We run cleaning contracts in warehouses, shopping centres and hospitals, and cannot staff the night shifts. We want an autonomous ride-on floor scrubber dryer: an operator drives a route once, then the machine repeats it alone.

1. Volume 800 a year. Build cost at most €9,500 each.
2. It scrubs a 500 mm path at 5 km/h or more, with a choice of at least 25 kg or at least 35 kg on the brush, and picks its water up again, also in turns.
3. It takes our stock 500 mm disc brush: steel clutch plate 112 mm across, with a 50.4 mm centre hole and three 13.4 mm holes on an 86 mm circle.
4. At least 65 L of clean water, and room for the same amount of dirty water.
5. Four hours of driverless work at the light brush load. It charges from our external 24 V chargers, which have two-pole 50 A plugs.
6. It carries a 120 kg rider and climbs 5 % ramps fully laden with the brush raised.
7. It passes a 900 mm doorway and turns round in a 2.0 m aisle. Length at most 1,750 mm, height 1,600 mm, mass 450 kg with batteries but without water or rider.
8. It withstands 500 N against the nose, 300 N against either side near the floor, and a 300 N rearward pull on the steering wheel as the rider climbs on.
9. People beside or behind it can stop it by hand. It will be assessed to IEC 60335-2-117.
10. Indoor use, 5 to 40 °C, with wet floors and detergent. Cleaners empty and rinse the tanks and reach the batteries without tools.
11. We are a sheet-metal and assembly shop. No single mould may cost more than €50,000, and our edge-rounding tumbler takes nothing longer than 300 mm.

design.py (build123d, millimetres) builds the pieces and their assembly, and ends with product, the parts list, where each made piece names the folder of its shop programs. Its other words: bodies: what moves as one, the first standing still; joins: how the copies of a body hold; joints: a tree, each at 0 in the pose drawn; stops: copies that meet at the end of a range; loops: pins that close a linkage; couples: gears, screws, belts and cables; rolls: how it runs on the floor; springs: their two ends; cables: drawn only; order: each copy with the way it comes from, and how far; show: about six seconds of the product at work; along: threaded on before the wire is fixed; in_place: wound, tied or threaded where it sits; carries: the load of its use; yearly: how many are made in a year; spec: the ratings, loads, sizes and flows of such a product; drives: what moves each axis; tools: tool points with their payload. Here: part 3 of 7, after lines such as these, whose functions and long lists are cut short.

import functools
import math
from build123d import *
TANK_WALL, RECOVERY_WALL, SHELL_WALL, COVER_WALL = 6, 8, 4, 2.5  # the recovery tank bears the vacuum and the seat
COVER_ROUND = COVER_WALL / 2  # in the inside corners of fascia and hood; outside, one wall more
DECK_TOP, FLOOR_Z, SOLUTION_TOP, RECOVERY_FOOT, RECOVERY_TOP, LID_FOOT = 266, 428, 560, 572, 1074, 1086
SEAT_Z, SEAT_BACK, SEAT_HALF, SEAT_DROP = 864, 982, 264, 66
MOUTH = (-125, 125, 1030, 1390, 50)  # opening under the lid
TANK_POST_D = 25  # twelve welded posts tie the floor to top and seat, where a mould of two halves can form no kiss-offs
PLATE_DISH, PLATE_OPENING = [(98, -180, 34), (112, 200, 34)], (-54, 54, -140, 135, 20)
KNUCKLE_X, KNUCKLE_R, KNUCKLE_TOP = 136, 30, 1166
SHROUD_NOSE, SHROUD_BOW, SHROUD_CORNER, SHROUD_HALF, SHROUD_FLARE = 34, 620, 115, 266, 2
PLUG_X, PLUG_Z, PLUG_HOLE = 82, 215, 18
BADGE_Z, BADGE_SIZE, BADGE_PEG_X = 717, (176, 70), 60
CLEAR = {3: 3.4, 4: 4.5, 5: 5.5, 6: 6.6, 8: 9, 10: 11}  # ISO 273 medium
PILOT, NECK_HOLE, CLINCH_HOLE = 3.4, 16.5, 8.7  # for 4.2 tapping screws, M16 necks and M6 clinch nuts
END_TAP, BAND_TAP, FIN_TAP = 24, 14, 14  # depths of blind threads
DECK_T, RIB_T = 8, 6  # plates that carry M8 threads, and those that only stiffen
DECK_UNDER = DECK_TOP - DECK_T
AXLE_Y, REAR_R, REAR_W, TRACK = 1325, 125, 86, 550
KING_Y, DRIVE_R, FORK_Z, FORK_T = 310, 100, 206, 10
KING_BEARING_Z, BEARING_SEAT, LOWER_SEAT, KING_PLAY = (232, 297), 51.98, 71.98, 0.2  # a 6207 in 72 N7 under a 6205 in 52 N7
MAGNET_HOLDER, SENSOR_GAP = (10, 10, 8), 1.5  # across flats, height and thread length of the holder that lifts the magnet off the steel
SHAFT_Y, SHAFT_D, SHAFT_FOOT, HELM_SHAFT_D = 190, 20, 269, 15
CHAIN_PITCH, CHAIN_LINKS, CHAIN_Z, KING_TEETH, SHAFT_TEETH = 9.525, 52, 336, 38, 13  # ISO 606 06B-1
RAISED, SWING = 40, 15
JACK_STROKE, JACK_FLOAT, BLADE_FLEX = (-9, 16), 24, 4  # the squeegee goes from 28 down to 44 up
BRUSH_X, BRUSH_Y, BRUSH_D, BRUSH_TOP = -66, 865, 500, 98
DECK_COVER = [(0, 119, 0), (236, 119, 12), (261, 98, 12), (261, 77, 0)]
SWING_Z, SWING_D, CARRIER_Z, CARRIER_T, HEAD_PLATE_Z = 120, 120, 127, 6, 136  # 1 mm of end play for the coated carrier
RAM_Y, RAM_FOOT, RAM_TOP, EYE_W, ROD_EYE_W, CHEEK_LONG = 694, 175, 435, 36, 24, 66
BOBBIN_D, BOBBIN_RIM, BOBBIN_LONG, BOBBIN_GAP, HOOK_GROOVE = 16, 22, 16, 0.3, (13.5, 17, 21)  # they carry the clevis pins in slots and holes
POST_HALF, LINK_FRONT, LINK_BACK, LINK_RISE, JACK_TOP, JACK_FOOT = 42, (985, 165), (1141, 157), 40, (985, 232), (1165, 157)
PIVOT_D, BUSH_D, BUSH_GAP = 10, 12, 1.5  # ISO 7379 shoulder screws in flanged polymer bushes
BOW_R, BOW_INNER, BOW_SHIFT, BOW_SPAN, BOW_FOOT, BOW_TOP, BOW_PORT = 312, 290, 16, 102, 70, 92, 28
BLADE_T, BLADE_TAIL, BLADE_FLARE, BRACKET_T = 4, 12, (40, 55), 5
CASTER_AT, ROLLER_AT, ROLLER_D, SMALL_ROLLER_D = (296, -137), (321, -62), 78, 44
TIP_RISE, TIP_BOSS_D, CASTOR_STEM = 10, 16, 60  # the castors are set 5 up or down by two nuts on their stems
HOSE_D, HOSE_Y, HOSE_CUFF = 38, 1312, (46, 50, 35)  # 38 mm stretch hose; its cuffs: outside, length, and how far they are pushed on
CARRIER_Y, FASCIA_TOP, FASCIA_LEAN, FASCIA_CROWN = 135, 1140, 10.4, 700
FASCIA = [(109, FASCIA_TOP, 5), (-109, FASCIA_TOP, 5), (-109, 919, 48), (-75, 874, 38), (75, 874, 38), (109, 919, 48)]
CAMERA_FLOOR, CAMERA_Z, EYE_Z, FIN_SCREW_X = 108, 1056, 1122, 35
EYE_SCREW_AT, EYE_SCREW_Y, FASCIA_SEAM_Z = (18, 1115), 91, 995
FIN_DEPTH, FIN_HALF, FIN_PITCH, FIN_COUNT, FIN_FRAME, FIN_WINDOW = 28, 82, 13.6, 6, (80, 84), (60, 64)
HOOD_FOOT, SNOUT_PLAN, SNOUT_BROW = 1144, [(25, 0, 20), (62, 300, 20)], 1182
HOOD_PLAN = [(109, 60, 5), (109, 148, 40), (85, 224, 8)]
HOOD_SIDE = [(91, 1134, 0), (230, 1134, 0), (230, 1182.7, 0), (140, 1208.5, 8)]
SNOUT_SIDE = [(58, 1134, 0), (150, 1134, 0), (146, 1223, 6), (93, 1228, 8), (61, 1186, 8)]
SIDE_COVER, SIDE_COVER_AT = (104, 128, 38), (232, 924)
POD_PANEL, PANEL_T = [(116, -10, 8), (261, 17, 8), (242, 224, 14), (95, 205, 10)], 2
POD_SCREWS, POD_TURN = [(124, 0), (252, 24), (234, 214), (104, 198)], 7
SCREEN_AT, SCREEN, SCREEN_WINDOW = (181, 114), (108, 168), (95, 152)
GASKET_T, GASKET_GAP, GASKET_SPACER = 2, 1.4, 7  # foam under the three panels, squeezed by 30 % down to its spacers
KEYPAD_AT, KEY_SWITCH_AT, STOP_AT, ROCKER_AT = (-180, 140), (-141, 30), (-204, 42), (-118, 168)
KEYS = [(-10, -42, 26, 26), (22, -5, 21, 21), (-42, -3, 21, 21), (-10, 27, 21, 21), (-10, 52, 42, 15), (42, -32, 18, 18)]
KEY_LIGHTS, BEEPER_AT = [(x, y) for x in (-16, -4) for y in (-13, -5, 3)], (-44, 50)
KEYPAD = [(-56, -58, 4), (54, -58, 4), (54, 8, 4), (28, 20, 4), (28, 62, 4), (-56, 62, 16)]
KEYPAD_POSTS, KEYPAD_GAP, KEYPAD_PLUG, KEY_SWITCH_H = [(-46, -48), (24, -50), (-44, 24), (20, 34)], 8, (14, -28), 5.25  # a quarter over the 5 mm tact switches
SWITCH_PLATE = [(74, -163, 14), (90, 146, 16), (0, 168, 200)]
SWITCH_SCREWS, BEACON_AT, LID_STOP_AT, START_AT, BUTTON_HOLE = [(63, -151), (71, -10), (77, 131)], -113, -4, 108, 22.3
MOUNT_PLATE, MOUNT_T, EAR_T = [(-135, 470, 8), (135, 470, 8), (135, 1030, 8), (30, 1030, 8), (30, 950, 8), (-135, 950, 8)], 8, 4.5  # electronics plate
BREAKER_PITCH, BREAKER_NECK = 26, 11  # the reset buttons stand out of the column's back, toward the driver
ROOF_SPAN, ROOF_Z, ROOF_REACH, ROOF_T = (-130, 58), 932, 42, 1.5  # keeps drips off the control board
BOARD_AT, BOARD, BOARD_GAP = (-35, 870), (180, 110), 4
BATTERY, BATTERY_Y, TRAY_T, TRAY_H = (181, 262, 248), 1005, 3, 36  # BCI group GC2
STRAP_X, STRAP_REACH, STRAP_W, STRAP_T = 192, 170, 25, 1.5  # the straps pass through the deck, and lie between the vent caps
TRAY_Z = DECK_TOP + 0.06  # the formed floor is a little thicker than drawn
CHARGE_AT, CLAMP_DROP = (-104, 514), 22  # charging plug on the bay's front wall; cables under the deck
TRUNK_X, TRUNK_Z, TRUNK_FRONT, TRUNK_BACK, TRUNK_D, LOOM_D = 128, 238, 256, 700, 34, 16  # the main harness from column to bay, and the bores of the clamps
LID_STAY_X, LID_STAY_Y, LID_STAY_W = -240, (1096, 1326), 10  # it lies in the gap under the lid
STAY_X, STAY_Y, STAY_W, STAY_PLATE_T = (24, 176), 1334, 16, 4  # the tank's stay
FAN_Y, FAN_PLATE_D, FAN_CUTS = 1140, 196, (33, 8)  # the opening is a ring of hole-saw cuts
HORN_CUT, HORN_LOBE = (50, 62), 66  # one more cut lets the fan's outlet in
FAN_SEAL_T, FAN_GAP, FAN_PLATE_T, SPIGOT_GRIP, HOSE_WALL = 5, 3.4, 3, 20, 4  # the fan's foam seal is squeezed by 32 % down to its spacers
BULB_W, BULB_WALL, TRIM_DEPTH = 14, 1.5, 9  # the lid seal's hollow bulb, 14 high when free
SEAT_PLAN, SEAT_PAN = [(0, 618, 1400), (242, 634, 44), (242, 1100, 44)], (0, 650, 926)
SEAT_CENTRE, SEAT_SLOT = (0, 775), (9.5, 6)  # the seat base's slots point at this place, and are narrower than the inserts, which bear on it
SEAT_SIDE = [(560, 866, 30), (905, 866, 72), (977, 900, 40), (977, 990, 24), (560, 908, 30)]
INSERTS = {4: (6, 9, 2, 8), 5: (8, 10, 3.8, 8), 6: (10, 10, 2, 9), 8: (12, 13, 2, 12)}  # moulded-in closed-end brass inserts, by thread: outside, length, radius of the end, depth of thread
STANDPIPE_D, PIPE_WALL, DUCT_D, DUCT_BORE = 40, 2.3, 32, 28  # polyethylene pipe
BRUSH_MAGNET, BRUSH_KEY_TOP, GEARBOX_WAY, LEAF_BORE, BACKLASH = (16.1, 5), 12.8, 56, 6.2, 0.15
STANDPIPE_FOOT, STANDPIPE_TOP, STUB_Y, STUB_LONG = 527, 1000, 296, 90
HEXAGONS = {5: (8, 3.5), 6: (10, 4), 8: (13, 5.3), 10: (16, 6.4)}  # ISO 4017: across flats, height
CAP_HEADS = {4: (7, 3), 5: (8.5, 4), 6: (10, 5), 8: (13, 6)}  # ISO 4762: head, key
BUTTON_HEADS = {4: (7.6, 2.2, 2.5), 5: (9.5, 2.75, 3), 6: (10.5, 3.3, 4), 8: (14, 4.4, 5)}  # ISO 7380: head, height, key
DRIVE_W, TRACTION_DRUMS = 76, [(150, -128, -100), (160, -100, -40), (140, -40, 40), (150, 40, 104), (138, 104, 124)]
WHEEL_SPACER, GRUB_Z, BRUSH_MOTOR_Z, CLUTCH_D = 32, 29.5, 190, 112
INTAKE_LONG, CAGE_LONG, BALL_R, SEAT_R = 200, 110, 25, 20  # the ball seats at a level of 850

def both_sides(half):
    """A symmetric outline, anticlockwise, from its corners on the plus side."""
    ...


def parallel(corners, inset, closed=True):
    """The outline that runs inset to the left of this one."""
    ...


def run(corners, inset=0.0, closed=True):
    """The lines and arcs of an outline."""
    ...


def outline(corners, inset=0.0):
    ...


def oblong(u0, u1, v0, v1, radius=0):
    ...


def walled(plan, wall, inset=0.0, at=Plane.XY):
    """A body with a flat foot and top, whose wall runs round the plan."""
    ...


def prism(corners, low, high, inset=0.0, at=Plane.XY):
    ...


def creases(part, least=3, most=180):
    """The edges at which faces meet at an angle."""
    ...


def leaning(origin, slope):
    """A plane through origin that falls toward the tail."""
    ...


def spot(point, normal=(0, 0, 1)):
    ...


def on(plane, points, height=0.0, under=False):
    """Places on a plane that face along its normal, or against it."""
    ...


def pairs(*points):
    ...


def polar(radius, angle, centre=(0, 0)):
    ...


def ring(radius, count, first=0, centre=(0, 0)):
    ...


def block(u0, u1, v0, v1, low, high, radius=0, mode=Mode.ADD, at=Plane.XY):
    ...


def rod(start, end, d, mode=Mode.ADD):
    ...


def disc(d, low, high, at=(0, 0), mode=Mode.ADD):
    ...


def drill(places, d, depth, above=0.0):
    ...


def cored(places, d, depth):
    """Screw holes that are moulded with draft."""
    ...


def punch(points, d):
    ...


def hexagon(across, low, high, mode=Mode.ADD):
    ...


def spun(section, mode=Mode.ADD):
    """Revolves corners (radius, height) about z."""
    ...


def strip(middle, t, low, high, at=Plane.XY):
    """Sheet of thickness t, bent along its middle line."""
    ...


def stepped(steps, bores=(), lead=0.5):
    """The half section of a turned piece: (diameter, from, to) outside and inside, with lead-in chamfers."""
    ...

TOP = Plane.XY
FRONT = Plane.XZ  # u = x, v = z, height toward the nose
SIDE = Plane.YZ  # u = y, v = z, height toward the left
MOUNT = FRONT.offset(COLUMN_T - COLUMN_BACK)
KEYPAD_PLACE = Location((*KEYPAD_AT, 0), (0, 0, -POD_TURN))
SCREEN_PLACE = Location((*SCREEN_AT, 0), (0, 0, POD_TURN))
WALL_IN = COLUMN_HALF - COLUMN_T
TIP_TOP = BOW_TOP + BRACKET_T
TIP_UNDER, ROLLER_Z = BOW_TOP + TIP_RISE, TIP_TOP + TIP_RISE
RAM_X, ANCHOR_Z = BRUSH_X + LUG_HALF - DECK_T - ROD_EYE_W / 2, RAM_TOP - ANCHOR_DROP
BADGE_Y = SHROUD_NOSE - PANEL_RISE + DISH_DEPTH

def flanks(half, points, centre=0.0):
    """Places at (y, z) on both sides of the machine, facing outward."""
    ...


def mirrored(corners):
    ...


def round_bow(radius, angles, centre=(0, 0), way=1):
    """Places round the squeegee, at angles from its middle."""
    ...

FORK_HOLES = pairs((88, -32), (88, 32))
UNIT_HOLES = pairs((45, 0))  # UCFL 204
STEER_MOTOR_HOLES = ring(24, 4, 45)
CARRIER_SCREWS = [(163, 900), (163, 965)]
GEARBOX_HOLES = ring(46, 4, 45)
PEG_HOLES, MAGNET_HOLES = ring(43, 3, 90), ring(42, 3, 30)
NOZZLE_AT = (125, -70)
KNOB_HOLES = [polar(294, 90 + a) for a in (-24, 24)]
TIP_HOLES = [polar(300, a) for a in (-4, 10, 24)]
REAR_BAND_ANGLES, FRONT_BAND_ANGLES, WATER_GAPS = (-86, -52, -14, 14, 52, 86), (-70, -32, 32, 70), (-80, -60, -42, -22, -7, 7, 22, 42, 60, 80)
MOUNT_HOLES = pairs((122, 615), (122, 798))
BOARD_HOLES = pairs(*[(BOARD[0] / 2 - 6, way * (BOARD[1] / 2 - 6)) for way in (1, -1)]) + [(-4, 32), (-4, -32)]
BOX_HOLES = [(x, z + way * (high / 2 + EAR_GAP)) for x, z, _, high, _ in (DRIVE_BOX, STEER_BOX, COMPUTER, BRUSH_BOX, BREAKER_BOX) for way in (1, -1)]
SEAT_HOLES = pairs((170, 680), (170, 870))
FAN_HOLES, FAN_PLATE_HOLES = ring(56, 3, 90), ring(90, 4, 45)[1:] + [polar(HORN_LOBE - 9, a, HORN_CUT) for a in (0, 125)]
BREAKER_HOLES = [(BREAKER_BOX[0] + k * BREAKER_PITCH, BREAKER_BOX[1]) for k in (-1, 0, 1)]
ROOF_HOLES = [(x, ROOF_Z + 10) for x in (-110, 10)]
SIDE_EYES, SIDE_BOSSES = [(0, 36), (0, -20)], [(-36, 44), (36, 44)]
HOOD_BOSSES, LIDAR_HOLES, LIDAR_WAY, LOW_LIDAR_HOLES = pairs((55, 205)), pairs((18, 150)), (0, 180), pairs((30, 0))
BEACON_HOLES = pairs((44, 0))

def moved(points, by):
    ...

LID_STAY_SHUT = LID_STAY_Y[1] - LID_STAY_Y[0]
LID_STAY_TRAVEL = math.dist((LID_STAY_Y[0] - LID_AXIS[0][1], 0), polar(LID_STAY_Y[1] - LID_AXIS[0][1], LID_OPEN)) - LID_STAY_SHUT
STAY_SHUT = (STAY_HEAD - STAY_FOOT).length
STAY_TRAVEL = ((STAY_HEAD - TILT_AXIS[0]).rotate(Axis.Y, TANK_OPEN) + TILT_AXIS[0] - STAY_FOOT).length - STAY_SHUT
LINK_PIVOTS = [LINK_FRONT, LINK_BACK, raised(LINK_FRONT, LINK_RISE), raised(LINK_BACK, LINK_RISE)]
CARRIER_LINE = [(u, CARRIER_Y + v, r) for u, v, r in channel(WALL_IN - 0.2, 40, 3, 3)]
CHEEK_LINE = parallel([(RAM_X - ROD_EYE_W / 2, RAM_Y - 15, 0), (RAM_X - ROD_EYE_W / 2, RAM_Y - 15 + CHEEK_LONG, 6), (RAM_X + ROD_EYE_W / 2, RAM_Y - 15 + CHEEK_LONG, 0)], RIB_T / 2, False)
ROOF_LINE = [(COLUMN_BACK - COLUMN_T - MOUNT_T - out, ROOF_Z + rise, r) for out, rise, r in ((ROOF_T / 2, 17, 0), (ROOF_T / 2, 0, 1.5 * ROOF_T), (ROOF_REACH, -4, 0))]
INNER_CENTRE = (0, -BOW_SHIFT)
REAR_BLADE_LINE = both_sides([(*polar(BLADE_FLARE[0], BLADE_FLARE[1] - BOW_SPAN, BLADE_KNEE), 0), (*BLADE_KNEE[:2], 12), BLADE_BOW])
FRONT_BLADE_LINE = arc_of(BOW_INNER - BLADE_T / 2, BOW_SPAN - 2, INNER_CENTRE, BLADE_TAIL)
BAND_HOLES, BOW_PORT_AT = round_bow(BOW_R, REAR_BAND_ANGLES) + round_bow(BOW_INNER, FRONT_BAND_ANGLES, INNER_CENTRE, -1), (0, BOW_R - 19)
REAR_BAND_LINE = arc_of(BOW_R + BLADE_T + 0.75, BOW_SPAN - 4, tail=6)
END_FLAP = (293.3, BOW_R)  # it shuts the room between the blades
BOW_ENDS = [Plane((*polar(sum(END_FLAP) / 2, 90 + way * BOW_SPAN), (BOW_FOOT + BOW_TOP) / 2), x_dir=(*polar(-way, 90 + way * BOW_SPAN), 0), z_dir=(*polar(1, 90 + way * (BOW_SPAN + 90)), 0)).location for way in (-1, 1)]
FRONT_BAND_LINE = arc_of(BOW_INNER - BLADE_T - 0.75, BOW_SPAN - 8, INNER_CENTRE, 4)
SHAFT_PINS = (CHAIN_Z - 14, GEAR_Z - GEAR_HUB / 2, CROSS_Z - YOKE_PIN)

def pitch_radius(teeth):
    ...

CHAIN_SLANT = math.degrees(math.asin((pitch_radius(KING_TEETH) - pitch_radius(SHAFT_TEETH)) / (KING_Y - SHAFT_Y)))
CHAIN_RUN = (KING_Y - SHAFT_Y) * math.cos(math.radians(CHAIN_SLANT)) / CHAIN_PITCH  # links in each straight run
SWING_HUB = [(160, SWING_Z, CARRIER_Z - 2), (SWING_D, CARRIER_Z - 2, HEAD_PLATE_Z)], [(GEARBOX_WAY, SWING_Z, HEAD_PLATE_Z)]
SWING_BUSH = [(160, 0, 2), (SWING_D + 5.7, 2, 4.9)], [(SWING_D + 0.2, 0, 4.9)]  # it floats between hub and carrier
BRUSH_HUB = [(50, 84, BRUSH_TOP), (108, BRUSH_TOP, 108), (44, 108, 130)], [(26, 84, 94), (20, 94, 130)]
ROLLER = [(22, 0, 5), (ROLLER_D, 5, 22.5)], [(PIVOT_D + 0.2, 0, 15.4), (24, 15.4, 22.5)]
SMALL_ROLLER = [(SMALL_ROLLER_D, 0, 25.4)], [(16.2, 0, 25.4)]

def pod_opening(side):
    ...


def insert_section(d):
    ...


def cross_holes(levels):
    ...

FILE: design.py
def make_cheek():
    with BuildPart() as cheek:
        strip(CHEEK_LINE, RIB_T, RAM_FOOT - 16, RAM_FOOT + 16)
        add(prism([(RAM_Y - 15, RAM_FOOT - 16, 14), (800, RAM_FOOT - 16, 0), (800, RAM_FOOT + 16, 0), (RAM_Y - 15, RAM_FOOT + 16, 14)], -100, 100, at=SIDE), mode=Mode.INTERSECT)
        drill(on(SIDE, [(RAM_Y, RAM_FOOT)], RAM_X), PIVOT_D, ROD_EYE_W)
    return cheek.part


def make_swing_hub():
    with BuildPart() as hub:
        spun(stepped(*SWING_HUB))
        drill(on(TOP, GEARBOX_HOLES, HEAD_PLATE_Z), CLEAR[8], 16)
    return hub.part


def make_swing_bush():
    with BuildPart() as bush:
        spun(stepped(*SWING_BUSH, lead=0.3))
    return bush.part


def cover_line(inset):
    return parallel([(r, SWING_Z - z, radius) for r, z, radius in DECK_COVER], inset, False)


def make_brush_cover():
    with BuildPart() as cover:  # lies on its back
        spun(cover_line(-1) + cover_line(1)[::-1])
        drill([Pos(0, 0, 2)], GEARBOX_WAY, 3)
        drill(on(TOP, GEARBOX_HOLES, 2), CLEAR[8], 3)
        drill(on(TOP, mirrored([NOZZLE_AT]), 2), NECK_HOLE, 3)
    return cover.part


def make_brush_hub():
    with BuildPart() as hub:
        spun(stepped(*BRUSH_HUB))
        block(0, BRUSH_KEY_TOP, -3, 3, *BRUSH_HUB[1][1][1:], mode=Mode.SUBTRACT)  # DIN 6885, 6 x 6
        drill(on(TOP, PEG_HOLES, BRUSH_TOP, True), 8, 10)
        drill(on(TOP, MAGNET_HOLES, BRUSH_TOP, True), *BRUSH_MAGNET)
    return hub.part


# ---------------------------------------------------------------- squeegee
def make_swing_carrier():
    with BuildPart() as carrier:
        with BuildSketch(TOP.offset(CARRIER_Z)):
            Circle(102)
            add(outline(oblong(-POST_HALF - 9, POST_HALF + 9, 0, 142, 8)))
            punch([(0, 0)], SWING_D + 6)
            jaws = [[polar(6.5, 180 + way * (SWING + 90), polar(r, 180 + way * SWING)) for r in (84, 120)] for way in (-1, 1)]
            add(outline([*jaws[0], *jaws[1][::-1], (-83, 0)]), mode=Mode.SUBTRACT)  # the stop screw's head runs here
        extrude(amount=CARRIER_T)
    return carrier.part


def make_carrier_post():
    y, foot, top = LINK_FRONT[0] - BRUSH_Y, CARRIER_Z + CARRIER_T, JACK_TOP[1] + 16
    nose = y - JACK_FLOAT - 17
    with BuildPart() as post:
        with BuildSketch():
            add(outline([(y - 16, foot, 0), (y + 16, foot, 0), (y + 16, top, 14), (nose, top, 14), (nose, top - 30, 14), (y - 16, top - 60, 20)]))
            with Locations((y - JACK_FLOAT / 2, JACK_TOP[1])):
                SlotOverall(JACK_FLOAT + BOBBIN_D, BOBBIN_D + 0.4, mode=Mode.SUBTRACT)
            punch([(y, z) for _, z in LINK_PIVOTS[::2]], 8)
        extrude(amount=DECK_T)
    return post.part


def make_squeegee_bracket():
    with BuildPart() as bracket:
        with BuildSketch(TOP.offset(BOW_TOP)):
            add(outline(both_sides([(44, 268, 30), (146, 234, 8), (160, 282, 8), (40, 332, 30)])))
            punch([BOW_PORT_AT], BOW_PORT)
            with Locations(*moved(KNOB_HOLES, (0, 30))):  # open to the rear: a squeegee that snags pulls out from under its knobs
                SlotCenterToCenter(60, CLEAR[8], 90, mode=Mode.SUBTRACT)
        extrude(amount=BRACKET_T)
    return bracket.part


def make_bracket_post():
    y, z, foot = LINK_BACK[0] - BRUSH_Y, LINK_BACK[1], JACK_FOOT[0] - BRUSH_Y
    with BuildPart() as post:
        with BuildSketch():
            add(outline([(y - 4, TIP_TOP, 0), (foot + 22, TIP_TOP, 0), (foot + 17, z + 13, 16), (y + 12, z + LINK_RISE + 13, 12), (y - 13, z + LINK_RISE + 13, 12), (y - 13, z - 16, 12), (y - 4, z - 44, 6)]))
            punch([(y, z), (y, z + LINK_RISE)], 8)
            punch([(foot, JACK_FOOT[1])], BOBBIN_D + 0.2)
        extrude(amount=DECK_T)
    return post.part


def make_suction_stub():
    with BuildPart() as stub:
        disc(HOSE_D, -HOSE_D, STUB_LONG)
        disc(HOSE_D - 3, -HOSE_D, STUB_LONG, mode=Mode.SUBTRACT)
        split(bisect_by=Plane((0, 0, 0), z_dir=(0, -1, 1)))
    return stub.part


def bow_plan(draft=0.0):
    ends = [polar(draft, 90 + way * (BOW_SPAN - 90), polar(400, 90 + way * BOW_SPAN)) for way in (-1, 1)]
    with BuildSketch() as plan:
        Circle(BOW_R - draft)
        punch([INNER_CENTRE], 2 * (BOW_INNER + draft))
        add(outline([(0, draft), ends[0], (400, 400), (-400, 400), ends[1]]), mode=Mode.INTERSECT)
    return plan.sketch.face()


def tip_bosses():
    return [Pos(*at, BOW_TOP) * Solid.make_cone(TIP_BOSS_D / 2, TIP_BOSS_D / 2 - 0.5, TIP_RISE) for at in pairs(*TIP_HOLES)]


def make_squeegee_frame():
    with BuildPart() as frame:
        extrude(Pos(0, 0, BOW_FOOT) * bow_plan(), BOW_TOP - BOW_FOOT, dir=(0, 0, 1))
        drill(on(TOP, [BOW_PORT_AT], BOW_TOP), BOW_PORT, 24)
        drill(on(TOP, KNOB_HOLES, BOW_TOP), 8, 24)
        add(tip_bosses())
        drill(on(TOP, pairs(*TIP_HOLES), TIP_UNDER), 6, TIP_UNDER - BOW_FOOT)
        drill(BAND_HOLES + BOW_ENDS, 5, BAND_TAP, 1)
    return frame.part


def make_rear_blade():
    with BuildPart() as blade:
        strip(REAR_BLADE_LINE, BLADE_T, RAISED, BOW_TOP - 0.5)
        drill(round_bow(BOW_R, REAR_BAND_ANGLES), CLEAR[5], 1, 6)
    return blade.part


def make_front_blade():
    with BuildPart() as blade:
        strip(FRONT_BLADE_LINE, BLADE_T, RAISED, BOW_TOP - 0.5)
        drill(round_bow(BOW_INNER, FRONT_BAND_ANGLES, INNER_CENTRE, -1), CLEAR[5], 1, 6)
        with Locations(*[Location((*polar(BOW_INNER - 2, 90 + a, INNER_CENTRE), RAISED), (0, 0, a)) for a in WATER_GAPS]):
            Box(7, 10, 20, mode=Mode.SUBTRACT)  # lets the water in
    return blade.part


def make_end_flap():
    half, middle = (END_FLAP[1] - END_FLAP[0]) / 2, (BOW_FOOT + BOW_TOP) / 2
    with BuildPart() as flap:
        with BuildSketch():
            add(outline(oblong(-half, half, RAISED - middle, BOW_TOP - 0.5 - middle, 1)))
            punch([(0, 0)], CLEAR[5])
        extrude(amount=BLADE_T)
    return flap.part


def make_rear_blade_band():
    with BuildPart() as band:
        strip(REAR_BAND_LINE, 1.5, BOW_FOOT + 1, BOW_TOP - 1)
        drill(round_bow(BOW_R, REAR_BAND_ANGLES), CLEAR[5], 1, 7)
    return band.part


def make_front_blade_band():
    with BuildPart() as band:
        strip(FRONT_BAND_LINE, 1.5, BOW_FOOT + 1, BOW_TOP - 1)
        drill(round_bow(BOW_INNER, FRONT_BAND_ANGLES, INNER_CENTRE, -1), CLEAR[5], 1, 7)
    return band.part


def make_tip_plate():
    with BuildPart() as plate:
        with BuildSketch():
            add(outline([(274, -158, 20), (318, -158, 20), (338, -62, 20), (314, 66, 60), (280, 142, 10), (254, 128, 10), (280, 60, 60)]))
            punch(TIP_HOLES, CLEAR[6])
            punch([CASTER_AT], 10.5)
            punch([ROLLER_AT], 8)
        extrude(amount=BRACKET_T / 2, both=True)
    return plate.part


def make_guide_roller():
    with BuildPart() as roller:
        spun(stepped(*ROLLER))
    return roller.part


def make_small_roller():
    with BuildPart() as roller:
        spun(stepped(*SMALL_ROLLER))
    return roller.part


# ---------------------------------------------------------------- sensor head
def make_sensor_carrier():
    with BuildPart() as carrier:
        strip(CARRIER_LINE, 3, 876, HOOD_FOOT - 3)
        add(prism(both_sides([(180, 880, 0), (180, 985, 0), (104, 985, 6), (104, 1200, 0)]), -200, -100, at=FRONT), mode=Mode.INTERSECT)
        drill(on(FRONT, [(0, CAMERA_Z)], -CARRIER_Y), 36, 4)
        drill(on(FRONT, [(0, EYE_Z)], -CARRIER_Y), NECK_HOLE, 4)
        drill(on(FRONT, pairs((FIN_SCREW_X, CAMERA_Z)), -CARRIER_Y), CLEAR[4], 4)
        drill(on(FRONT, pairs(EYE_SCREW_AT), -CARRIER_Y), 3, 4)
        drill(flanks(WALL_IN, CARRIER_SCREWS), CLINCH_HOLE, 4)
    return carrier.part


def make_lidar_shelf():
    with BuildPart() as shelf:
        with BuildSketch(TOP.offset(HOOD_FOOT - 3)):
            add(outline(both_sides([(106, 104, 6), (106, 146, 30), (83, 222, 6)])))
            punch(HOOD_BOSSES, CLEAR[5])
            punch(LIDAR_HOLES, CLEAR[4])
            punch([LIDAR_WAY], 24)
        extrude(amount=3)
    return shelf.part


def fascia_crown(w):
    """The leaning cylinder that lies w under the fascia's face."""
    lean = Vector(0, math.sin(math.radians(FASCIA_LEAN)), math.cos(math.radians(FASCIA_LEAN)))
    axis = Vector(0, 70 + FASCIA_CROWN, 1006 - FASCIA_CROWN * lean.Y / lean.Z)
    return Solid.make_cylinder(FASCIA_CROWN / lean.Z - w, 600, Plane(axis - lean * 300, z_dir=lean, x_dir=(1, 0, 0)))


def fascia_form(w):
    """The fascia's body with its camera recess, open to the rear."""
    with BuildPart() as form:
        add(walled(FASCIA, [(0, -CARRIER_Y - 2 * w, 0), (1.7, -36, 0)], w, FRONT))
        add(fascia_crown(w), mode=Mode.INTERSECT)
        add(walled(oblong(-98, 98, 1000, 1106, 14), [(6, -CAMERA_FLOOR, COVER_ROUND), (-1, -56, 0)], -w, FRONT), mode=Mode.SUBTRACT)
        fillet([e for e in creases(form.part) if e.center().Y < CARRIER_Y - 1], COVER_ROUND + COVER_WALL - w)
    return form.part


def make_fascia():
    with BuildPart() as fascia:
        add(fascia_form(0))
        add(fascia_form(COVER_WALL), mode=Mode.SUBTRACT)
        with Locations(*on(FRONT, pairs((FIN_SCREW_X, CAMERA_Z)), -CARRIER_Y)):
            Cone(4.2, 4.6, CARRIER_Y - CAMERA_FLOOR - 1, align=(Align.CENTER, Align.CENTER, Align.MIN))
        cored(on(FRONT, pairs((FIN_SCREW_X, CAMERA_Z)), -CARRIER_Y, True), 5, CARRIER_Y - CAMERA_FLOOR)
        with Locations(*on(FRONT, pairs(EYE_SCREW_AT), -CARRIER_Y)):
            Cone(3.4, 3.9, CARRIER_Y - EYE_SCREW_Y - 0.5, align=(Align.CENTER, Align.CENTER, Align.MIN))
        cored(on(FRONT, pairs(EYE_SCREW_AT), -CARRIER_Y, True), 4.3, CARRIER_Y - EYE_SCREW_Y)
        drill(on(FRONT, pairs(EYE_SCREW_AT), -EYE_SCREW_Y), 6.2, 0, 4)
        add(prism([(40, FASCIA_SEAM_Z - 0.9), (80, FASCIA_SEAM_Z - 0.4), (80, FASCIA_SEAM_Z + 0.4), (40, FASCIA_SEAM_Z + 0.9)], -120, 120, at=SIDE) - fascia_crown(0.6), mode=Mode.SUBTRACT)
        drill(on(FRONT, [(0, CAMERA_Z)], -CAMERA_FLOOR), NECK_HOLE, 4)
        drill(on(FRONT, [(0, EYE_Z)], -80), 25, 22)
    return fascia.part


def fin_outline():
    """Half a frame with its six tapered fins, and the other half."""
    wide, high = FIN_FRAME[0] / 2, FIN_FRAME[1] / 2
    half = [(wide, -high, 1)]
    for z in [(k - (FIN_COUNT - 1) / 2) * FIN_PITCH for k in range(FIN_COUNT)]:
        half += [(wide, z - 3, 3.2), (FIN_HALF, z - 1.6, 1), (FIN_HALF, z + 1.6, 1), (wide, z + 3, 3.2)]
    return both_sides(half + [(wide, high, 1)])


def make_fin_housing():
    with BuildPart() as housing:
        add(prism(fin_outline(), 0, FIN_DEPTH))
        block(-FIN_WINDOW[0] / 2, FIN_WINDOW[0] / 2, -FIN_WINDOW[1] / 2, FIN_WINDOW[1] / 2, 0, FIN_DEPTH, 6, Mode.SUBTRACT)
        drill(on(TOP, pairs((FIN_SCREW_X, 0)), 0, True), 4, FIN_TAP)
    return housing.part


def hood_lobe(plan, draft, side, w):
    """The hood's body or its snout, rounded at all edges above the foot."""
    with BuildPart() as lobe:
        add(walled(both_sides(plan), [(0, HOOD_FOOT - 2 * w, 0), (draft, 1240, 0)], w))
        add(prism(side, -150, 150, w, SIDE), mode=Mode.INTERSECT)
        fillet([e for e in creases(lobe.part) if e.center().Z > HOOD_FOOT + 1], COVER_ROUND + COVER_WALL - w)
    return lobe.part


def hood_form(w):
    with BuildPart() as form:
        add(hood_lobe(HOOD_PLAN, 2, HOOD_SIDE, w))
        add(hood_lobe(SNOUT_PLAN, 3, SNOUT_SIDE, w))
        fillet([e for e in creases(form.part) if e.center().Z > HOOD_FOOT + 1], COVER_ROUND + w)
    return form.part


def hood_window():
    return prism(both_sides([(29, 1100, 0), (26, SNOUT_BROW, 10)]), -70, -40, at=FRONT)


def make_hood():
    with BuildPart() as hood:
        add(hood_form(0))
        add(hood_form(COVER_WALL), mode=Mode.SUBTRACT)
        add(hood_window(), mode=Mode.SUBTRACT)
        add([Pos(*at, HOOD_FOOT) * Solid.make_cone(4.5, 5.1, 60) & hood_form(1) for at in HOOD_BOSSES])
        cored(on(TOP, HOOD_BOSSES, HOOD_FOOT, True), 4.1, 42.5)
    return hood.part


def side_cover_form(w):
    wide, high, deep = SIDE_COVER
    return walled(oblong(-wide / 2, wide / 2, -high / 2, high / 2, 16), [(0, -2 * w, 0), (3, deep, 6)], w)


def make_side_cover():
    with BuildPart() as cover:
        add(side_cover_form(0))
        add(side_cover_form(COVER_WALL), mode=Mode.SUBTRACT)
        with Locations(*SIDE_BOSSES):
            Cone(3.7, 4.1, SIDE_COVER[2] - 1, align=(Align.CENTER, Align.CENTER, Align.MIN))
        cored(on(TOP, SIDE_BOSSES, 0, True), PILOT, SIDE_COVER[2] - 3)
        drill(on(TOP, SIDE_EYES[:1], SIDE_COVER[2]), 25, 4)
        block(-26, 26, SIDE_EYES[1][1] - 27, SIDE_EYES[1][1] + 27, 30, 40, 5, Mode.SUBTRACT)
    return cover.part


def badge_crown(out):
    """The upright cylinder that lies so far outside the floor of the shroud's dish."""
    radius = SHROUD_BOW + SHROUD_NOSE - BADGE_Y
    return Solid.make_cylinder(radius + out, 200, Plane((0, -100, -radius), z_dir=(0, 1, 0)))


def make_badge():
    with BuildPart() as badge:
        with BuildSketch(TOP.offset(-12)):
            Ellipse(BADGE_SIZE[0] / 2, BADGE_SIZE[1] / 2)
        extrude(amount=20)
        add(badge_crown(3), mode=Mode.INTERSECT)
        add(badge_crown(0), mode=Mode.SUBTRACT)
        with BuildSketch(TOP.offset(-12)) as field:
            Ellipse(BADGE_SIZE[0] / 2 - 5, BADGE_SIZE[1] / 2 - 5)
        add(extrude(field.sketch, 20, mode=Mode.PRIVATE) - badge_crown(2.2), mode=Mode.SUBTRACT)
        for at in pairs((BADGE_PEG_X, 0)):
            add(Pos(*at, -8) * Solid.make_cone(2.98, 3.05, 6.5))
            disc(3, -8, -3.5, at, Mode.SUBTRACT)
    return badge.part


# ---------------------------------------------------------------- panels and boards
def placed(place, points):
    return [tuple((place * Pos(*p)).position)[:2] for p in points]


def make_screen_panel():
    with BuildPart() as panel:
        with BuildSketch():
            add(outline(POD_PANEL))
            with Locations(SCREEN_PLACE):
                RectangleRounded(*SCREEN_WINDOW, 1, mode=Mode.SUBTRACT)
            punch(POD_SCREWS, CLEAR[5])
        extrude(amount=PANEL_T)
    return panel.part


def make_key_panel():
    with BuildPart() as panel:
        with BuildSketch():
            add(outline(mirrored(POD_PANEL)))
            for x, y, wide, high in KEYS:
                with Locations(KEYPAD_PLACE * Pos(x, y)):
                    RectangleRounded(wide + 0.8, high + 0.8, 3.4, mode=Mode.SUBTRACT)
            with Locations(Location((*ROCKER_AT, 0), (0, 0, -POD_TURN))):
                Rectangle(13, 30, mode=Mode.SUBTRACT)
            punch([KEY_SWITCH_AT, STOP_AT], BUTTON_HOLE)
            punch(placed(KEYPAD_PLACE, KEY_LIGHTS), 3.5)
            punch(placed(KEYPAD_PLACE, [BEEPER_AT]), 7)
            punch(placed(KEYPAD_PLACE, KEYPAD_POSTS), 4.2)
            punch(mirrored(POD_SCREWS), CLEAR[5])
        extrude(amount=PANEL_T)
    return panel.part

def make_key_mat():
    """One unbroken skin of translucent silicone. The board presses its rim, and so its bead, against the panel."""
    with BuildPart() as mat:
        add(prism(KEYPAD, -KEYPAD_GAP, 0))
        add(prism(parallel(KEYPAD, 2), -KEYPAD_GAP, -1.5), mode=Mode.SUBTRACT)
        with BuildSketch():  # the bead
            add(outline(KEYPAD, 0.3))
            add(outline(KEYPAD, 1.5), mode=Mode.SUBTRACT)
        extrude(amount=0.3)
        disc(9, -1.5, -0.6, BEEPER_AT, Mode.SUBTRACT)  # a membrane over the beeper
        with Locations(*KEY_LIGHTS):  # light pipes
            Cone(1.7, 1.6, PANEL_T, align=(Align.CENTER, Align.CENTER, Align.MIN))
        for x, y, wide, high in KEYS:
            block(x - wide / 2, x + wide / 2, y - high / 2, y + high / 2, 0, PANEL_T + 1, 3)
        with Locations(*on(TOP, KEYPAD_POSTS, -KEYPAD_GAP)):  # collars that the board presses on
            Cone(3.6, 3.8, KEYPAD_GAP - 1.5, align=(Align.CENTER, Align.CENTER, Align.MIN))
        with Locations(*on(TOP, [key[:2] for key in KEYS], KEY_SWITCH_H - KEYPAD_GAP)):  # pips that end just over the switches
            Cone(2, 2.2, KEYPAD_GAP - KEY_SWITCH_H - 1.5, align=(Align.CENTER, Align.CENTER, Align.MIN))
        drill(on(TOP, KEYPAD_POSTS), 4.2, KEYPAD_GAP)
    return mat.part


def gasket(rim, opening, screws):
    with BuildPart() as frame:
        with BuildSketch(TOP.offset(-GASKET_T / 2)):
            add(outline(rim))
            add(outline(opening), mode=Mode.SUBTRACT)
            punch(screws, GASKET_SPACER - 0.3)  # they grip the spacers
        extrude(amount=GASKET_T)
    return frame.part


def make_panel_gasket():
    return gasket(POD_PANEL, pod_opening(1), POD_SCREWS)


def make_switch_gasket():
    return gasket(both_sides(SWITCH_PLATE), oblong(*PLATE_OPENING), pairs(*SWITCH_SCREWS))


def make_board_roof():
    with BuildPart() as roof:
        strip(ROOF_LINE, ROOF_T, *ROOF_SPAN, SIDE)
        drill(on(MOUNT, ROOF_HOLES, MOUNT_T + ROOF_T), CLEAR[5], ROOF_T)
    return roof.part


def make_keypad_board():
    with BuildPart() as board:
        with BuildSketch():
            add(outline(KEYPAD))
            punch(KEYPAD_POSTS, 3.2)
        extrude(amount=1.6)
    return board.part


def make_control_board():
    with BuildPart() as board:
        with BuildSketch():
            RectangleRounded(*BOARD, 3)
            punch(BOARD_HOLES, 3.2)
        extrude(amount=1.6)
    return board.part


def make_electronics_plate():
    with BuildPart() as plate:
        with BuildSketch():
            add(outline(MOUNT_PLATE))
            punch(MOUNT_HOLES, CLEAR[5])
            punch(BOX_HOLES + ROOF_HOLES, 5)
            punch(BREAKER_HOLES, BREAKER_NECK + 1)
            punch(moved(BOARD_HOLES, BOARD_AT), 4.2)
        extrude(amount=MOUNT_T)
    return plate.part


def make_switch_plate():
    with BuildPart() as plate:
        with BuildSketch():
            add(outline(both_sides(SWITCH_PLATE)))
            punch([(0, LID_STOP_AT), (0, START_AT)], BUTTON_HOLE)
            punch([(0, BEACON_AT)], 22)
            punch(moved(BEACON_HOLES, (0, BEACON_AT)), CLEAR[4])
            punch(pairs(*SWITCH_SCREWS), CLEAR[5])
        extrude(amount=PANEL_T)
    return plate.part


# ---------------------------------------------------------------- recovery tank's fittings
def make_standpipe():
    with BuildPart() as pipe:
        disc(STANDPIPE_D, STANDPIPE_FOOT, STANDPIPE_TOP)
        disc(STANDPIPE_D - 2 * PIPE_WALL, STANDPIPE_FOOT, STANDPIPE_TOP, mode=Mode.SUBTRACT)
    return pipe.part


def make_cable_duct():
    with BuildPart() as duct:
        disc(DUCT_D, RECOVERY_FOOT, RECOVERY_TOP)
        disc(DUCT_BORE, RECOVERY_FOOT, RECOVERY_TOP, mode=Mode.SUBTRACT)
    return duct.part


def tank_post(top):
    with BuildPart() as post:
        disc(TANK_POST_D, RECOVERY_FOOT, top)
    return post.part


def make_lid_post():
    """It stands out of the tank's top, as a hard stop for the lid."""
    return tank_post(LID_FOOT)


def make_back_post():
    return tank_post(RECOVERY_TOP)


def make_seat_post():
    return tank_post(SEAT_Z)


def fan_plate_outline():
    reach, heading = math.hypot(*HORN_CUT), math.degrees(math.atan2(HORN_CUT[1], HORN_CUT[0]))
    spread = math.degrees(math.acos((FAN_PLATE_D / 2 - HORN_LOBE) / reach))
    large = [polar(FAN_PLATE_D / 2, heading + a) for a in (spread, 180, -spread)]
    small = [polar(HORN_LOBE, heading + a, HORN_CUT) for a in (-spread, 0, spread)]
    return Face(Wire([Edge.make_three_point_arc(*large), Edge.make_line(large[2], small[0]), Edge.make_three_point_arc(*small), Edge.make_line(small[2], large[0])]))


def make_fan_plate():
    with BuildPart() as plate:
        with BuildSketch():
            add(fan_plate_outline())
            punch([(0, 0)], 2 * SEAT_R)
            punch(FAN_HOLES + FAN_PLATE_HOLES, CLEAR[5])
        extrude(amount=FAN_PLATE_T)
    return plate.part


def make_fan_seal():
    with BuildPart() as seal:
        with BuildSketch():
            add(fan_plate_outline())
            punch([(0, 0)], 50)
            punch(FAN_HOLES + FAN_PLATE_HOLES, 7.7)  # they grip the spacers
        extrude(amount=FAN_SEAL_T)
    return seal.part


def make_seat_base():
    with BuildPart() as base:
        with BuildSketch(TOP.offset(SEAT_Z)):
            add(outline(oblong(-205, 205, 655, 895, 30)))
            with Locations(*[Location((x, y), math.degrees(math.atan2(y - SEAT_CENTRE[1], x - SEAT_CENTRE[0]))) for x, y in SEAT_HOLES]):
                SlotOverall(*SEAT_SLOT, mode=Mode.SUBTRACT)  # the moulding floats in them
        extrude(amount=2)
    return base.part


def make_seat():
    pan = [(168, -90, 40), (168, 40, 200), (132, 390, 40)]
    with BuildPart() as seat:
        add(walled(both_sides(SEAT_PLAN), [(0, 850, 0), (0, 940, 100), (18, 1010, 0)]))
        add(prism(SEAT_SIDE, -300, 300, at=SIDE), mode=Mode.INTERSECT)
        fillet(creases(seat.part), 14)
        add(walled(both_sides(pan), [(0, 0, 30), (-78, 90, 0)], at=leaning(SEAT_PAN, -2.2)), mode=Mode.SUBTRACT)
        fillet(creases(seat.part), 12)
        drill(on(TOP, SEAT_HOLES, SEAT_Z + 2, True), 20, 5)
        block(-41, 41, 739, 821, SEAT_Z, SEAT_Z + 5, 8, Mode.SUBTRACT)  # the seat switch lies here
        block(30, KNUCKLE_X + 6, 812, 924, SEAT_Z, SEAT_Z + 5, 4, Mode.SUBTRACT)
    return seat.part


# ---------------------------------------------------------------- standard parts
def socket(across, top, depth):
    hexagon(across, top - depth, top, Mode.SUBTRACT)


def dome(d, high, flat):
    revolve(FRONT * Face(Wire([*run([(flat / 2, high), (0, high), (0, 0), (d / 2, 0), (d / 2, high / 5)], 0, False),
                               Edge.make_three_point_arc((d / 2, high / 5), (0.3 * d + 0.22 * flat, 0.72 * high), (flat / 2, high))])), Axis.Z)


@functools.cache
def make_hex_bolt(d, long):
    with BuildPart() as bolt:
        hexagon(HEXAGONS[d][0], 0, HEXAGONS[d][1])
        disc(d, -long, 0)
    return bolt.part


@functools.cache
def make_cap_screw(d, long):
    with BuildPart() as screw:
        spun(stepped([(d, -long, 0), (CAP_HEADS[d][0], 0, d)], lead=0.3))
        socket(CAP_HEADS[d][1], d, d / 2)
    return screw.part


@functools.cache
def make_button_screw(d, long):
    head, high, key = BUTTON_HEADS[d]
    with BuildPart() as screw:
        dome(head, high, 1.3 * key)
        disc(d, -long, 0)
        socket(key, high, 0.6 * high)
    return screw.part


@functools.cache
def make_pan_screw(d, long, head, high, tip=0):
    with BuildPart() as screw:
        spun([(0, -long), *[(0.4, -long)] * bool(tip), (d / 2, tip - long), (d / 2, 0), (head / 2, 0), (head / 2, high, high / 2), (0, high)])
        for wide, across in ((head / 4, 0.4), (0.4, head / 4)):
            block(-wide, wide, -across, across, high / 2, high, mode=Mode.SUBTRACT)
    return screw.part


def make_tapping_screw():
    return make_pan_screw(4.2, 16, 8, 3.5, 3.4)


def make_board_screw():
    return make_pan_screw(3, 6, 5.6, 2.4)


def make_floor_screw():
    with BuildPart() as screw:
        spun([(0, -12), (2.5, -12), (2.5, -3.1), (5.6, 0), (0, 0)])
        socket(3, 0, 2)
    return screw.part


def make_set_screw():
    with BuildPart() as screw:
        disc(6, -6, 0)
        socket(3, 0, 2)
    return screw.part


@functools.cache
def make_nut(d, across, high, collar=0):
    with BuildPart() as nut:
        hexagon(across, 0, high)
        if collar:
            disc(across - 0.5, high, collar)
        disc(d, 0, high + collar, mode=Mode.SUBTRACT)
    return nut.part


@functools.cache
def make_ring(bore, outside, high):
    """A washer, spacer or bearing ring."""
    with BuildPart() as piece:
        disc(outside, 0, high)
        disc(bore, 0, high, mode=Mode.SUBTRACT)
    return piece.part


@functools.cache
def make_insert(d):
    with BuildPart() as insert:
        spun(insert_section(d))
        disc(d, -INSERTS[d][3], 0, mode=Mode.SUBTRACT)
    return insert.part


@functools.cache
def make_shoulder_screw(long, thread=13):
    with BuildPart() as screw:
        spun(stepped([(8, -thread, 0), (PIVOT_D - 0.03, 0, long), (16, long, long + 7)], lead=0.3))
        socket(5, long + 7, 4.2)
    return screw.part


@functools.cache
def make_bush(bore, long):
    with BuildPart() as bush:
        spun(stepped([(bore + 2, 1 - long, 0), (bore + 8, 0, 1)], [(bore + 0.06, 1 - long, 1)], 0.2))
    return bush.part


@functools.cache
def make_spring_pin(long):
    with BuildPart() as pin:
        spun(stepped([(5, -long / 2, long / 2)], [(3, -long / 2, long / 2)], 0.3))
        block(-0.3, 0.3, 0, 3, -long, long, mode=Mode.SUBTRACT)
    return pin.part


def make_key(wide, high, long):
    with BuildPart() as key:
        block(-wide / 2, wide / 2, -long / 2, long / 2, 0, high, wide / 2)
    return key.part


def make_magnet(d, high):
    with BuildPart() as magnet:
        disc(d, 0, high)
    return magnet.part


def make_magnet_holder():
    flats, high, thread = MAGNET_HOLDER
    with BuildPart() as holder:  # the magnet lies flush in the top of its head
        hexagon(flats, 0, high)
        disc(6, -thread, 0)
    return holder.part


def make_carriage_bolt():
    with BuildPart() as bolt:
        dome(20, 4.5, 3)
        block(-4, 4, -4, 4, -5, 0)
        disc(8, -20, 0)
    return bolt.part


def make_thumb_screw(d, long, knob):
    with BuildPart() as screw:
        spun([(0, -long), (d / 2, -long), (d / 2, 0), (knob / 4, 0), (knob / 4, knob / 4), (knob / 2, knob / 3), (knob / 2, 0.6 * knob, 2), (0, 0.6 * knob)])
        drill(on(TOP, ring(0.6 * knob, 5), knob), 0.4 * knob, knob)
    return screw.part


def make_grooved_pin(d, grip, groove, clip, tail=0):
    """A clevis pin with a groove for its DIN 6799 clip."""
    end = -grip - clip - 0.05
    with BuildPart() as pin:
        spun(stepped([(d, end - (tail or 0.38 * d), end), (groove, end, -grip), (d, -grip, 0), (d + 4, 0, d / 3)], lead=0.2))
    return pin.part


def make_pin_clip(groove, outside, t):
    with BuildPart() as clip:
        add(make_ring(groove, outside, t))
        block(-0.41 * groove, 0.41 * groove, 0, outside, 0, t, mode=Mode.SUBTRACT)
    return clip.part


def make_hole_plug():
    edge, behind = PLUG_HOLE / 2, -SHELL_WALL - 0.2
    with BuildPart() as plug:
        spun([(0, 0), (11, 0), (10.5, 1.5), (0, 1.5)])
        hexagon(14, 1.5, 5)
        spun([(edge - 1.3, -8), (edge - 0.4, -8), (edge + 0.5, behind), (edge - 0.05, behind), (edge - 0.05, 0), (edge - 1.3, 0)])
    return plug.part


@functools.cache
def make_liner(hole, t):
    """A rubber liner for a hole that cables pass."""
    with BuildPart() as liner:
        spun([(hole / 2 - 2, -t), (hole / 2 + 0.3, -t), (hole / 2 + 0.3, 0), (hole / 2 + 2.5, 0), (hole / 2 + 2.5, 2), (hole / 2 - 2, 2, 1)])
    return liner.part


@functools.cache
def make_cable_clamp(bore, drop=CLAMP_DROP):
    with BuildPart() as clamp:
        disc(5, -7, 0)
        hexagon(10, 0, drop - bore / 2)
        rod((0, -5, drop), (0, 5, drop), bore + 4.6)
        rod((0, -6, drop), (0, 6, drop), bore, Mode.SUBTRACT)
    return clamp.part


def make_battery_strap():
    shoulder, top = BATTERY[0] + 1, TRAY_Z + TRAY_T + BATTERY[2]
    loop = both_sides([(STRAP_X, DECK_UNDER, 0), (STRAP_X, TRAY_Z + TRAY_H, 0), (shoulder, top, 0)])
    with BuildPart() as strap:
        add(prism(parallel(loop, -STRAP_T), -STRAP_W / 2, STRAP_W / 2, at=FRONT))
        add(prism(loop, -STRAP_W, STRAP_W, at=FRONT), mode=Mode.SUBTRACT)
        block(-50, 50, -17, 17, top + STRAP_T - 0.5, top + 18, 5)  # ratchet
    return strap.part


def make_lid_seal():
    edge, low = MOUTH[1], RECOVERY_TOP - RECOVERY_WALL
    bulb = oblong(edge + (TRIM_DEPTH - BULB_W) / 2, edge + (TRIM_DEPTH + BULB_W) / 2, RECOVERY_TOP + 1, LID_FOOT + 0.4, 5.5)  # drawn as the lid squeezes it
    with BuildPart() as seal:
        with BuildSketch(FRONT.offset(-MOUTH[2] - MOUTH[4])):
            add(outline(oblong(edge - 2, edge + TRIM_DEPTH, low - 2, RECOVERY_TOP + 2)))
            add(outline(bulb))
            add([outline(oblong(edge, edge + BULB_W, low + 0.3, RECOVERY_TOP)), outline(bulb, BULB_WALL)], mode=Mode.SUBTRACT)
        sweep(path=Pos(0, 0, RECOVERY_TOP) * Wire(run(oblong(*MOUTH))))
    return seal.part


def make_elbow_hose(bore, long, drop):
    """It runs along x from the origin, and turns down."""
    way = Wire([FRONT * edge for edge in run([(0, 0, 0), (long, 0, bore / 2 + 10), (long, -drop, 0)], 0, False)])
    with BuildPart() as hose:
        with BuildSketch(SIDE):
            Circle(bore / 2 + HOSE_WALL)
            punch([(0, 0)], bore - 0.4)
        sweep(path=way)
    return hose.part


def make_clinch_nut():
    with BuildPart() as nut:
        spun(stepped([(CLINCH_HOLE, -0.9, 0), (11, 0, 4)], [(6, -0.9, 4)], 0.1))
    return nut.part


def make_stud():
    with BuildPart() as stud:
        disc(5, 0, 20)
    return stud.part


@functools.cache
def make_hose_clamp(bore):
    with BuildPart() as clamp:
        add(make_ring(bore, bore + 1.4, 9))
        block(-10, 10, bore / 2 + 0.2, bore / 2 + 10, 0, 9, 2)  # worm
    return clamp.part


def stay_eye():
    across(20, 0.5 - STAY_W / 2, STAY_W / 2 - 0.5)
    across(PIVOT_D + 0.1, -STAY_W, STAY_W, mode=Mode.SUBTRACT)


def make_stay_tube():
    with BuildPart() as tube:
        disc(14, 0, 220)
        disc(11.1, 20, 32 + STAY_TRAVEL, mode=Mode.SUBTRACT)
        disc(8.1, 20, 220, mode=Mode.SUBTRACT)
        stay_eye()
    return tube.part


def make_stay_rod():
    with BuildPart() as ram:
        disc(8, 24 - STAY_SHUT, 0)
        disc(11, 24 - STAY_SHUT, 32 - STAY_SHUT)
        stay_eye()
    return ram.part


def lid_stay_eye():
    across(11, 0.3 - LID_STAY_W / 2, LID_STAY_W / 2 - 0.3)
    across(6.1, -LID_STAY_W, LID_STAY_W, mode=Mode.SUBTRACT)


def make_lid_stay_tube():
    with BuildPart() as tube:
        disc(9, 0, LID_STAY_SHUT - 20)
        disc(7.6, 14, 22 + LID_STAY_TRAVEL, mode=Mode.SUBTRACT)
        disc(6.1, 14, LID_STAY_SHUT, mode=Mode.SUBTRACT)
        lid_stay_eye()
    return tube.part


def make_lid_stay_rod():
    with BuildPart() as ram:
        disc(6, 14 - LID_STAY_SHUT, 0)
        disc(7.5, 14 - LID_STAY_SHUT, 22 - LID_STAY_SHUT)
        lid_stay_eye()
    return ram.part


def make_push_clamp():
    with BuildPart() as clamp:
        spun([(0, -TANK_WALL - 4), (3, -TANK_WALL - 4), (4.5, -TANK_WALL - 0.1), (3.95, -TANK_WALL - 0.1), (3.95, 0), (9, 0), (9, 2), (4, 4), (4, CLAMP_DROP - 9), (0, CLAMP_DROP - 9)])
        rod((-5, 0, CLAMP_DROP), (5, 0, CLAMP_DROP), LOOM_D + 7)
        rod((-6, 0, CLAMP_DROP), (6, 0, CLAMP_DROP), LOOM_D + 2, Mode.SUBTRACT)
    return clamp.part


def make_sound_vent():
    with BuildPart() as vent:
        spun([(0, -PANEL_T), (3.65, -PANEL_T), (3.65, 0), (8, 0), (7.5, 3, 1), (4.5, 3), (4, 0.5), (0, 0.5)])
    return vent.part


def make_grommet():
    with BuildPart() as grommet:
        spun([(8, -3), (11.5, -3), (12.3, 0), (12.3, 3), (15, 3), (15, 6, 1), (8, 6)])
    return grommet.part


def make_buffer():
    with BuildPart() as buffer:
        spun(stepped([(8.6, -10, 0), (30, 0, RECOVERY_FOOT - SOLUTION_TOP)], lead=1))
    return buffer.part


# ---------------------------------------------------------------- bought units: running gear
def make_wheel_centre():
    half, seat = REAR_W / 2, WHEEL_SPACER / 2
    with BuildPart() as centre:
        side = [(22.5, seat), (BEARING_SEAT / 2, seat), (BEARING_SEAT / 2, seat + 17), (38, seat + 17, 3), (42, 6, 4), (82, 6, 4), (86, half - 3, 2), (92, half - 3)]
        spun([(r, -z, *round_) for r, z, *round_ in side] + side[::-1])
    return centre.part


def make_rear_tyre():
    half = REAR_W / 2
    tread = [corner for z in (-24, -8, 8, 24) for corner in ((REAR_R, z - 1.5), (REAR_R - 4, z - 1), (REAR_R - 4, z + 1), (REAR_R, z + 1.5))]
    with BuildPart() as tyre:
        spun([(92, 3 - half), (104, -half, 20), (REAR_R, 2 - half, 8), *tread, (REAR_R, half - 2, 8), (104, half, 20), (92, half - 3)])
    return tyre.part


def across(d, low, high, at=(0, 0), mode=Mode.ADD):
    rod((low, *at), (high, *at), d, mode)


def make_traction_motor():
    top = FORK_Z - DRIVE_R
    with BuildPart() as motor:
        for d, low, high in TRACTION_DRUMS:
            across(d, low, high)
        for side in (1, -1):
            block(side * 88 - 16, side * 88 + 16, -46, 46, 40, top, 8)
        for x in (-104, -46, 66):  # joints of the housing
            add(make_ring(147, 170, 1.2).moved(spot((x, 0, 0), (1, 0, 0))), mode=Mode.SUBTRACT)
        rod((-70, -70, 15), (-70, -81.5, 17.5), 32)
        rod((-70, -70, 15), (-70, -84, 18), 26)  # oil plug
        block(-72, -68, -90, -81, 0, 36, mode=Mode.SUBTRACT)
        drill(on(TOP, FORK_HOLES, top), 10, 22)
    return motor.part


def make_traction_brake():
    with BuildPart() as brake:
        across(60, -132, -128)
        across(126, -146, -132)
        across(104, -164, -146)
        across(72, -187, -164)  # encoder
        for at in ring(57, 3, 30):  # its screws
            across(9, -151, -146, at)
        block(-160, -150, -6, 6, 40, 88, 2)  # hand release
        rod((-155, -57, 0), (-155, 57, 0), 12)
        rod((-176, -40, 20), (-176, 0, 20), 16)  # the encoder's gland
    return brake.part


def make_drive_wheel():
    with BuildPart() as wheel:
        spun([(70.1, -DRIVE_W / 2), (DRIVE_R, -DRIVE_W / 2, 8), (DRIVE_R, DRIVE_W / 2, 8), (70.1, DRIVE_W / 2)])
    return wheel.part


def sprocket_rim(teeth, first_gap):
    radius = pitch_radius(teeth)
    gap = outline([(radius - 8.8, 0, 3.3), (radius + 4, -5.17), (radius + 4, 5.17)])
    with BuildSketch() as rim:
        Circle(radius + 1.9)
        add([Rot(0, 0, first_gap + 360 * k / teeth) * gap for k in range(teeth)], mode=Mode.SUBTRACT)
    return rim.sketch


def make_large_sprocket():
    with BuildPart() as sprocket:
        extrude(sprocket_rim(KING_TEETH, -CHAIN_SLANT), 2.65, both=True)
        spun(stepped([(32, -24, -22), (50, -22, 6)]))
        disc(25, -24, 6, mode=Mode.SUBTRACT)
        block(-4, 4, -15.8, 0, -24, 6, mode=Mode.SUBTRACT)
    return sprocket.part


def make_small_sprocket():
    with BuildPart() as sprocket:
        extrude(sprocket_rim(SHAFT_TEETH, CHAIN_RUN * 360 / SHAFT_TEETH - CHAIN_SLANT), 2.65, both=True)
        disc(30, -22.35, 0)
        disc(SHAFT_D, -23, 3, mode=Mode.SUBTRACT)
        cross_holes([SHAFT_PINS[0] - CHAIN_Z])
    return sprocket.part


def chain_pins():
    large, small, wrap = pitch_radius(KING_TEETH), pitch_radius(SHAFT_TEETH), SHAFT_TEETH * (0.5 - CHAIN_SLANT / 180)
    end = (0, SHAFT_Y - KING_Y)
    for k in range(CHAIN_LINKS):
        if k < CHAIN_RUN:
            yield polar(k * CHAIN_PITCH, -90 - CHAIN_SLANT, polar(large, -CHAIN_SLANT))
        elif k < CHAIN_RUN + wrap:
            yield polar(small, -CHAIN_SLANT - (k - CHAIN_RUN) * 360 / SHAFT_TEETH, end)
        elif k < 2 * CHAIN_RUN + wrap:
            yield polar((k - CHAIN_RUN - wrap) * CHAIN_PITCH, 90 + CHAIN_SLANT, polar(small, 180 + CHAIN_SLANT, end))
        else:
            yield polar(large, (CHAIN_LINKS - k) * 360 / KING_TEETH - CHAIN_SLANT)


def make_chain():
    pins = list(chain_pins())
    links = [Location(((a[0] + b[0]) / 2, (a[1] + b[1]) / 2), math.degrees(math.atan2(b[1] - a[1], b[0] - a[0]))) for a, b in zip(pins, pins[1:] + pins[:1])]
    plates = [link * Pos(0, 0, side * (3.5 + 1.4 * (k % 2))) * prism(oblong(-8.8, 8.8, -4.1, 4.1, 4.1), -0.6, 0.6) for k, link in enumerate(links) for side in (1, -1)]
    with BuildPart() as chain:
        with Locations(*pins):
            Cylinder(3.175, 12)
        add(plates)
    return chain.part


def make_bearing_unit_housing():
    with BuildPart() as housing:
        with BuildSketch():
            Circle(30)
            with Locations(*UNIT_HOLES):
                Circle(11.5)
            make_hull()
            punch(UNIT_HOLES, 11)
        extrude(amount=12)
        spun([(0, 12), (28, 12), (27, 25.5), (0, 25.5)])
        disc(28.3, 0, 26, mode=Mode.SUBTRACT)
    return housing.part


def make_bearing_unit_ring():
    with BuildPart() as inner:
        spun(stepped([(28.2, 2.3, 33.3)], [(SHAFT_D, 2.3, 33.3)]))
        rod((0, 0, GRUB_Z), (0, -15, GRUB_Z), 6, Mode.SUBTRACT)
    return inner.part


def make_steering_motor():
    with BuildPart() as motor:
        spun(stepped([(35, -3, 0), (62, 0, 78), (63, 78, 180), (40, 180, 196)], lead=1))
        disc(14.1, -3, 20, mode=Mode.SUBTRACT)
        drill(on(TOP, STEER_MOTOR_HOLES, 0, True), 5, 10)
    return motor.part
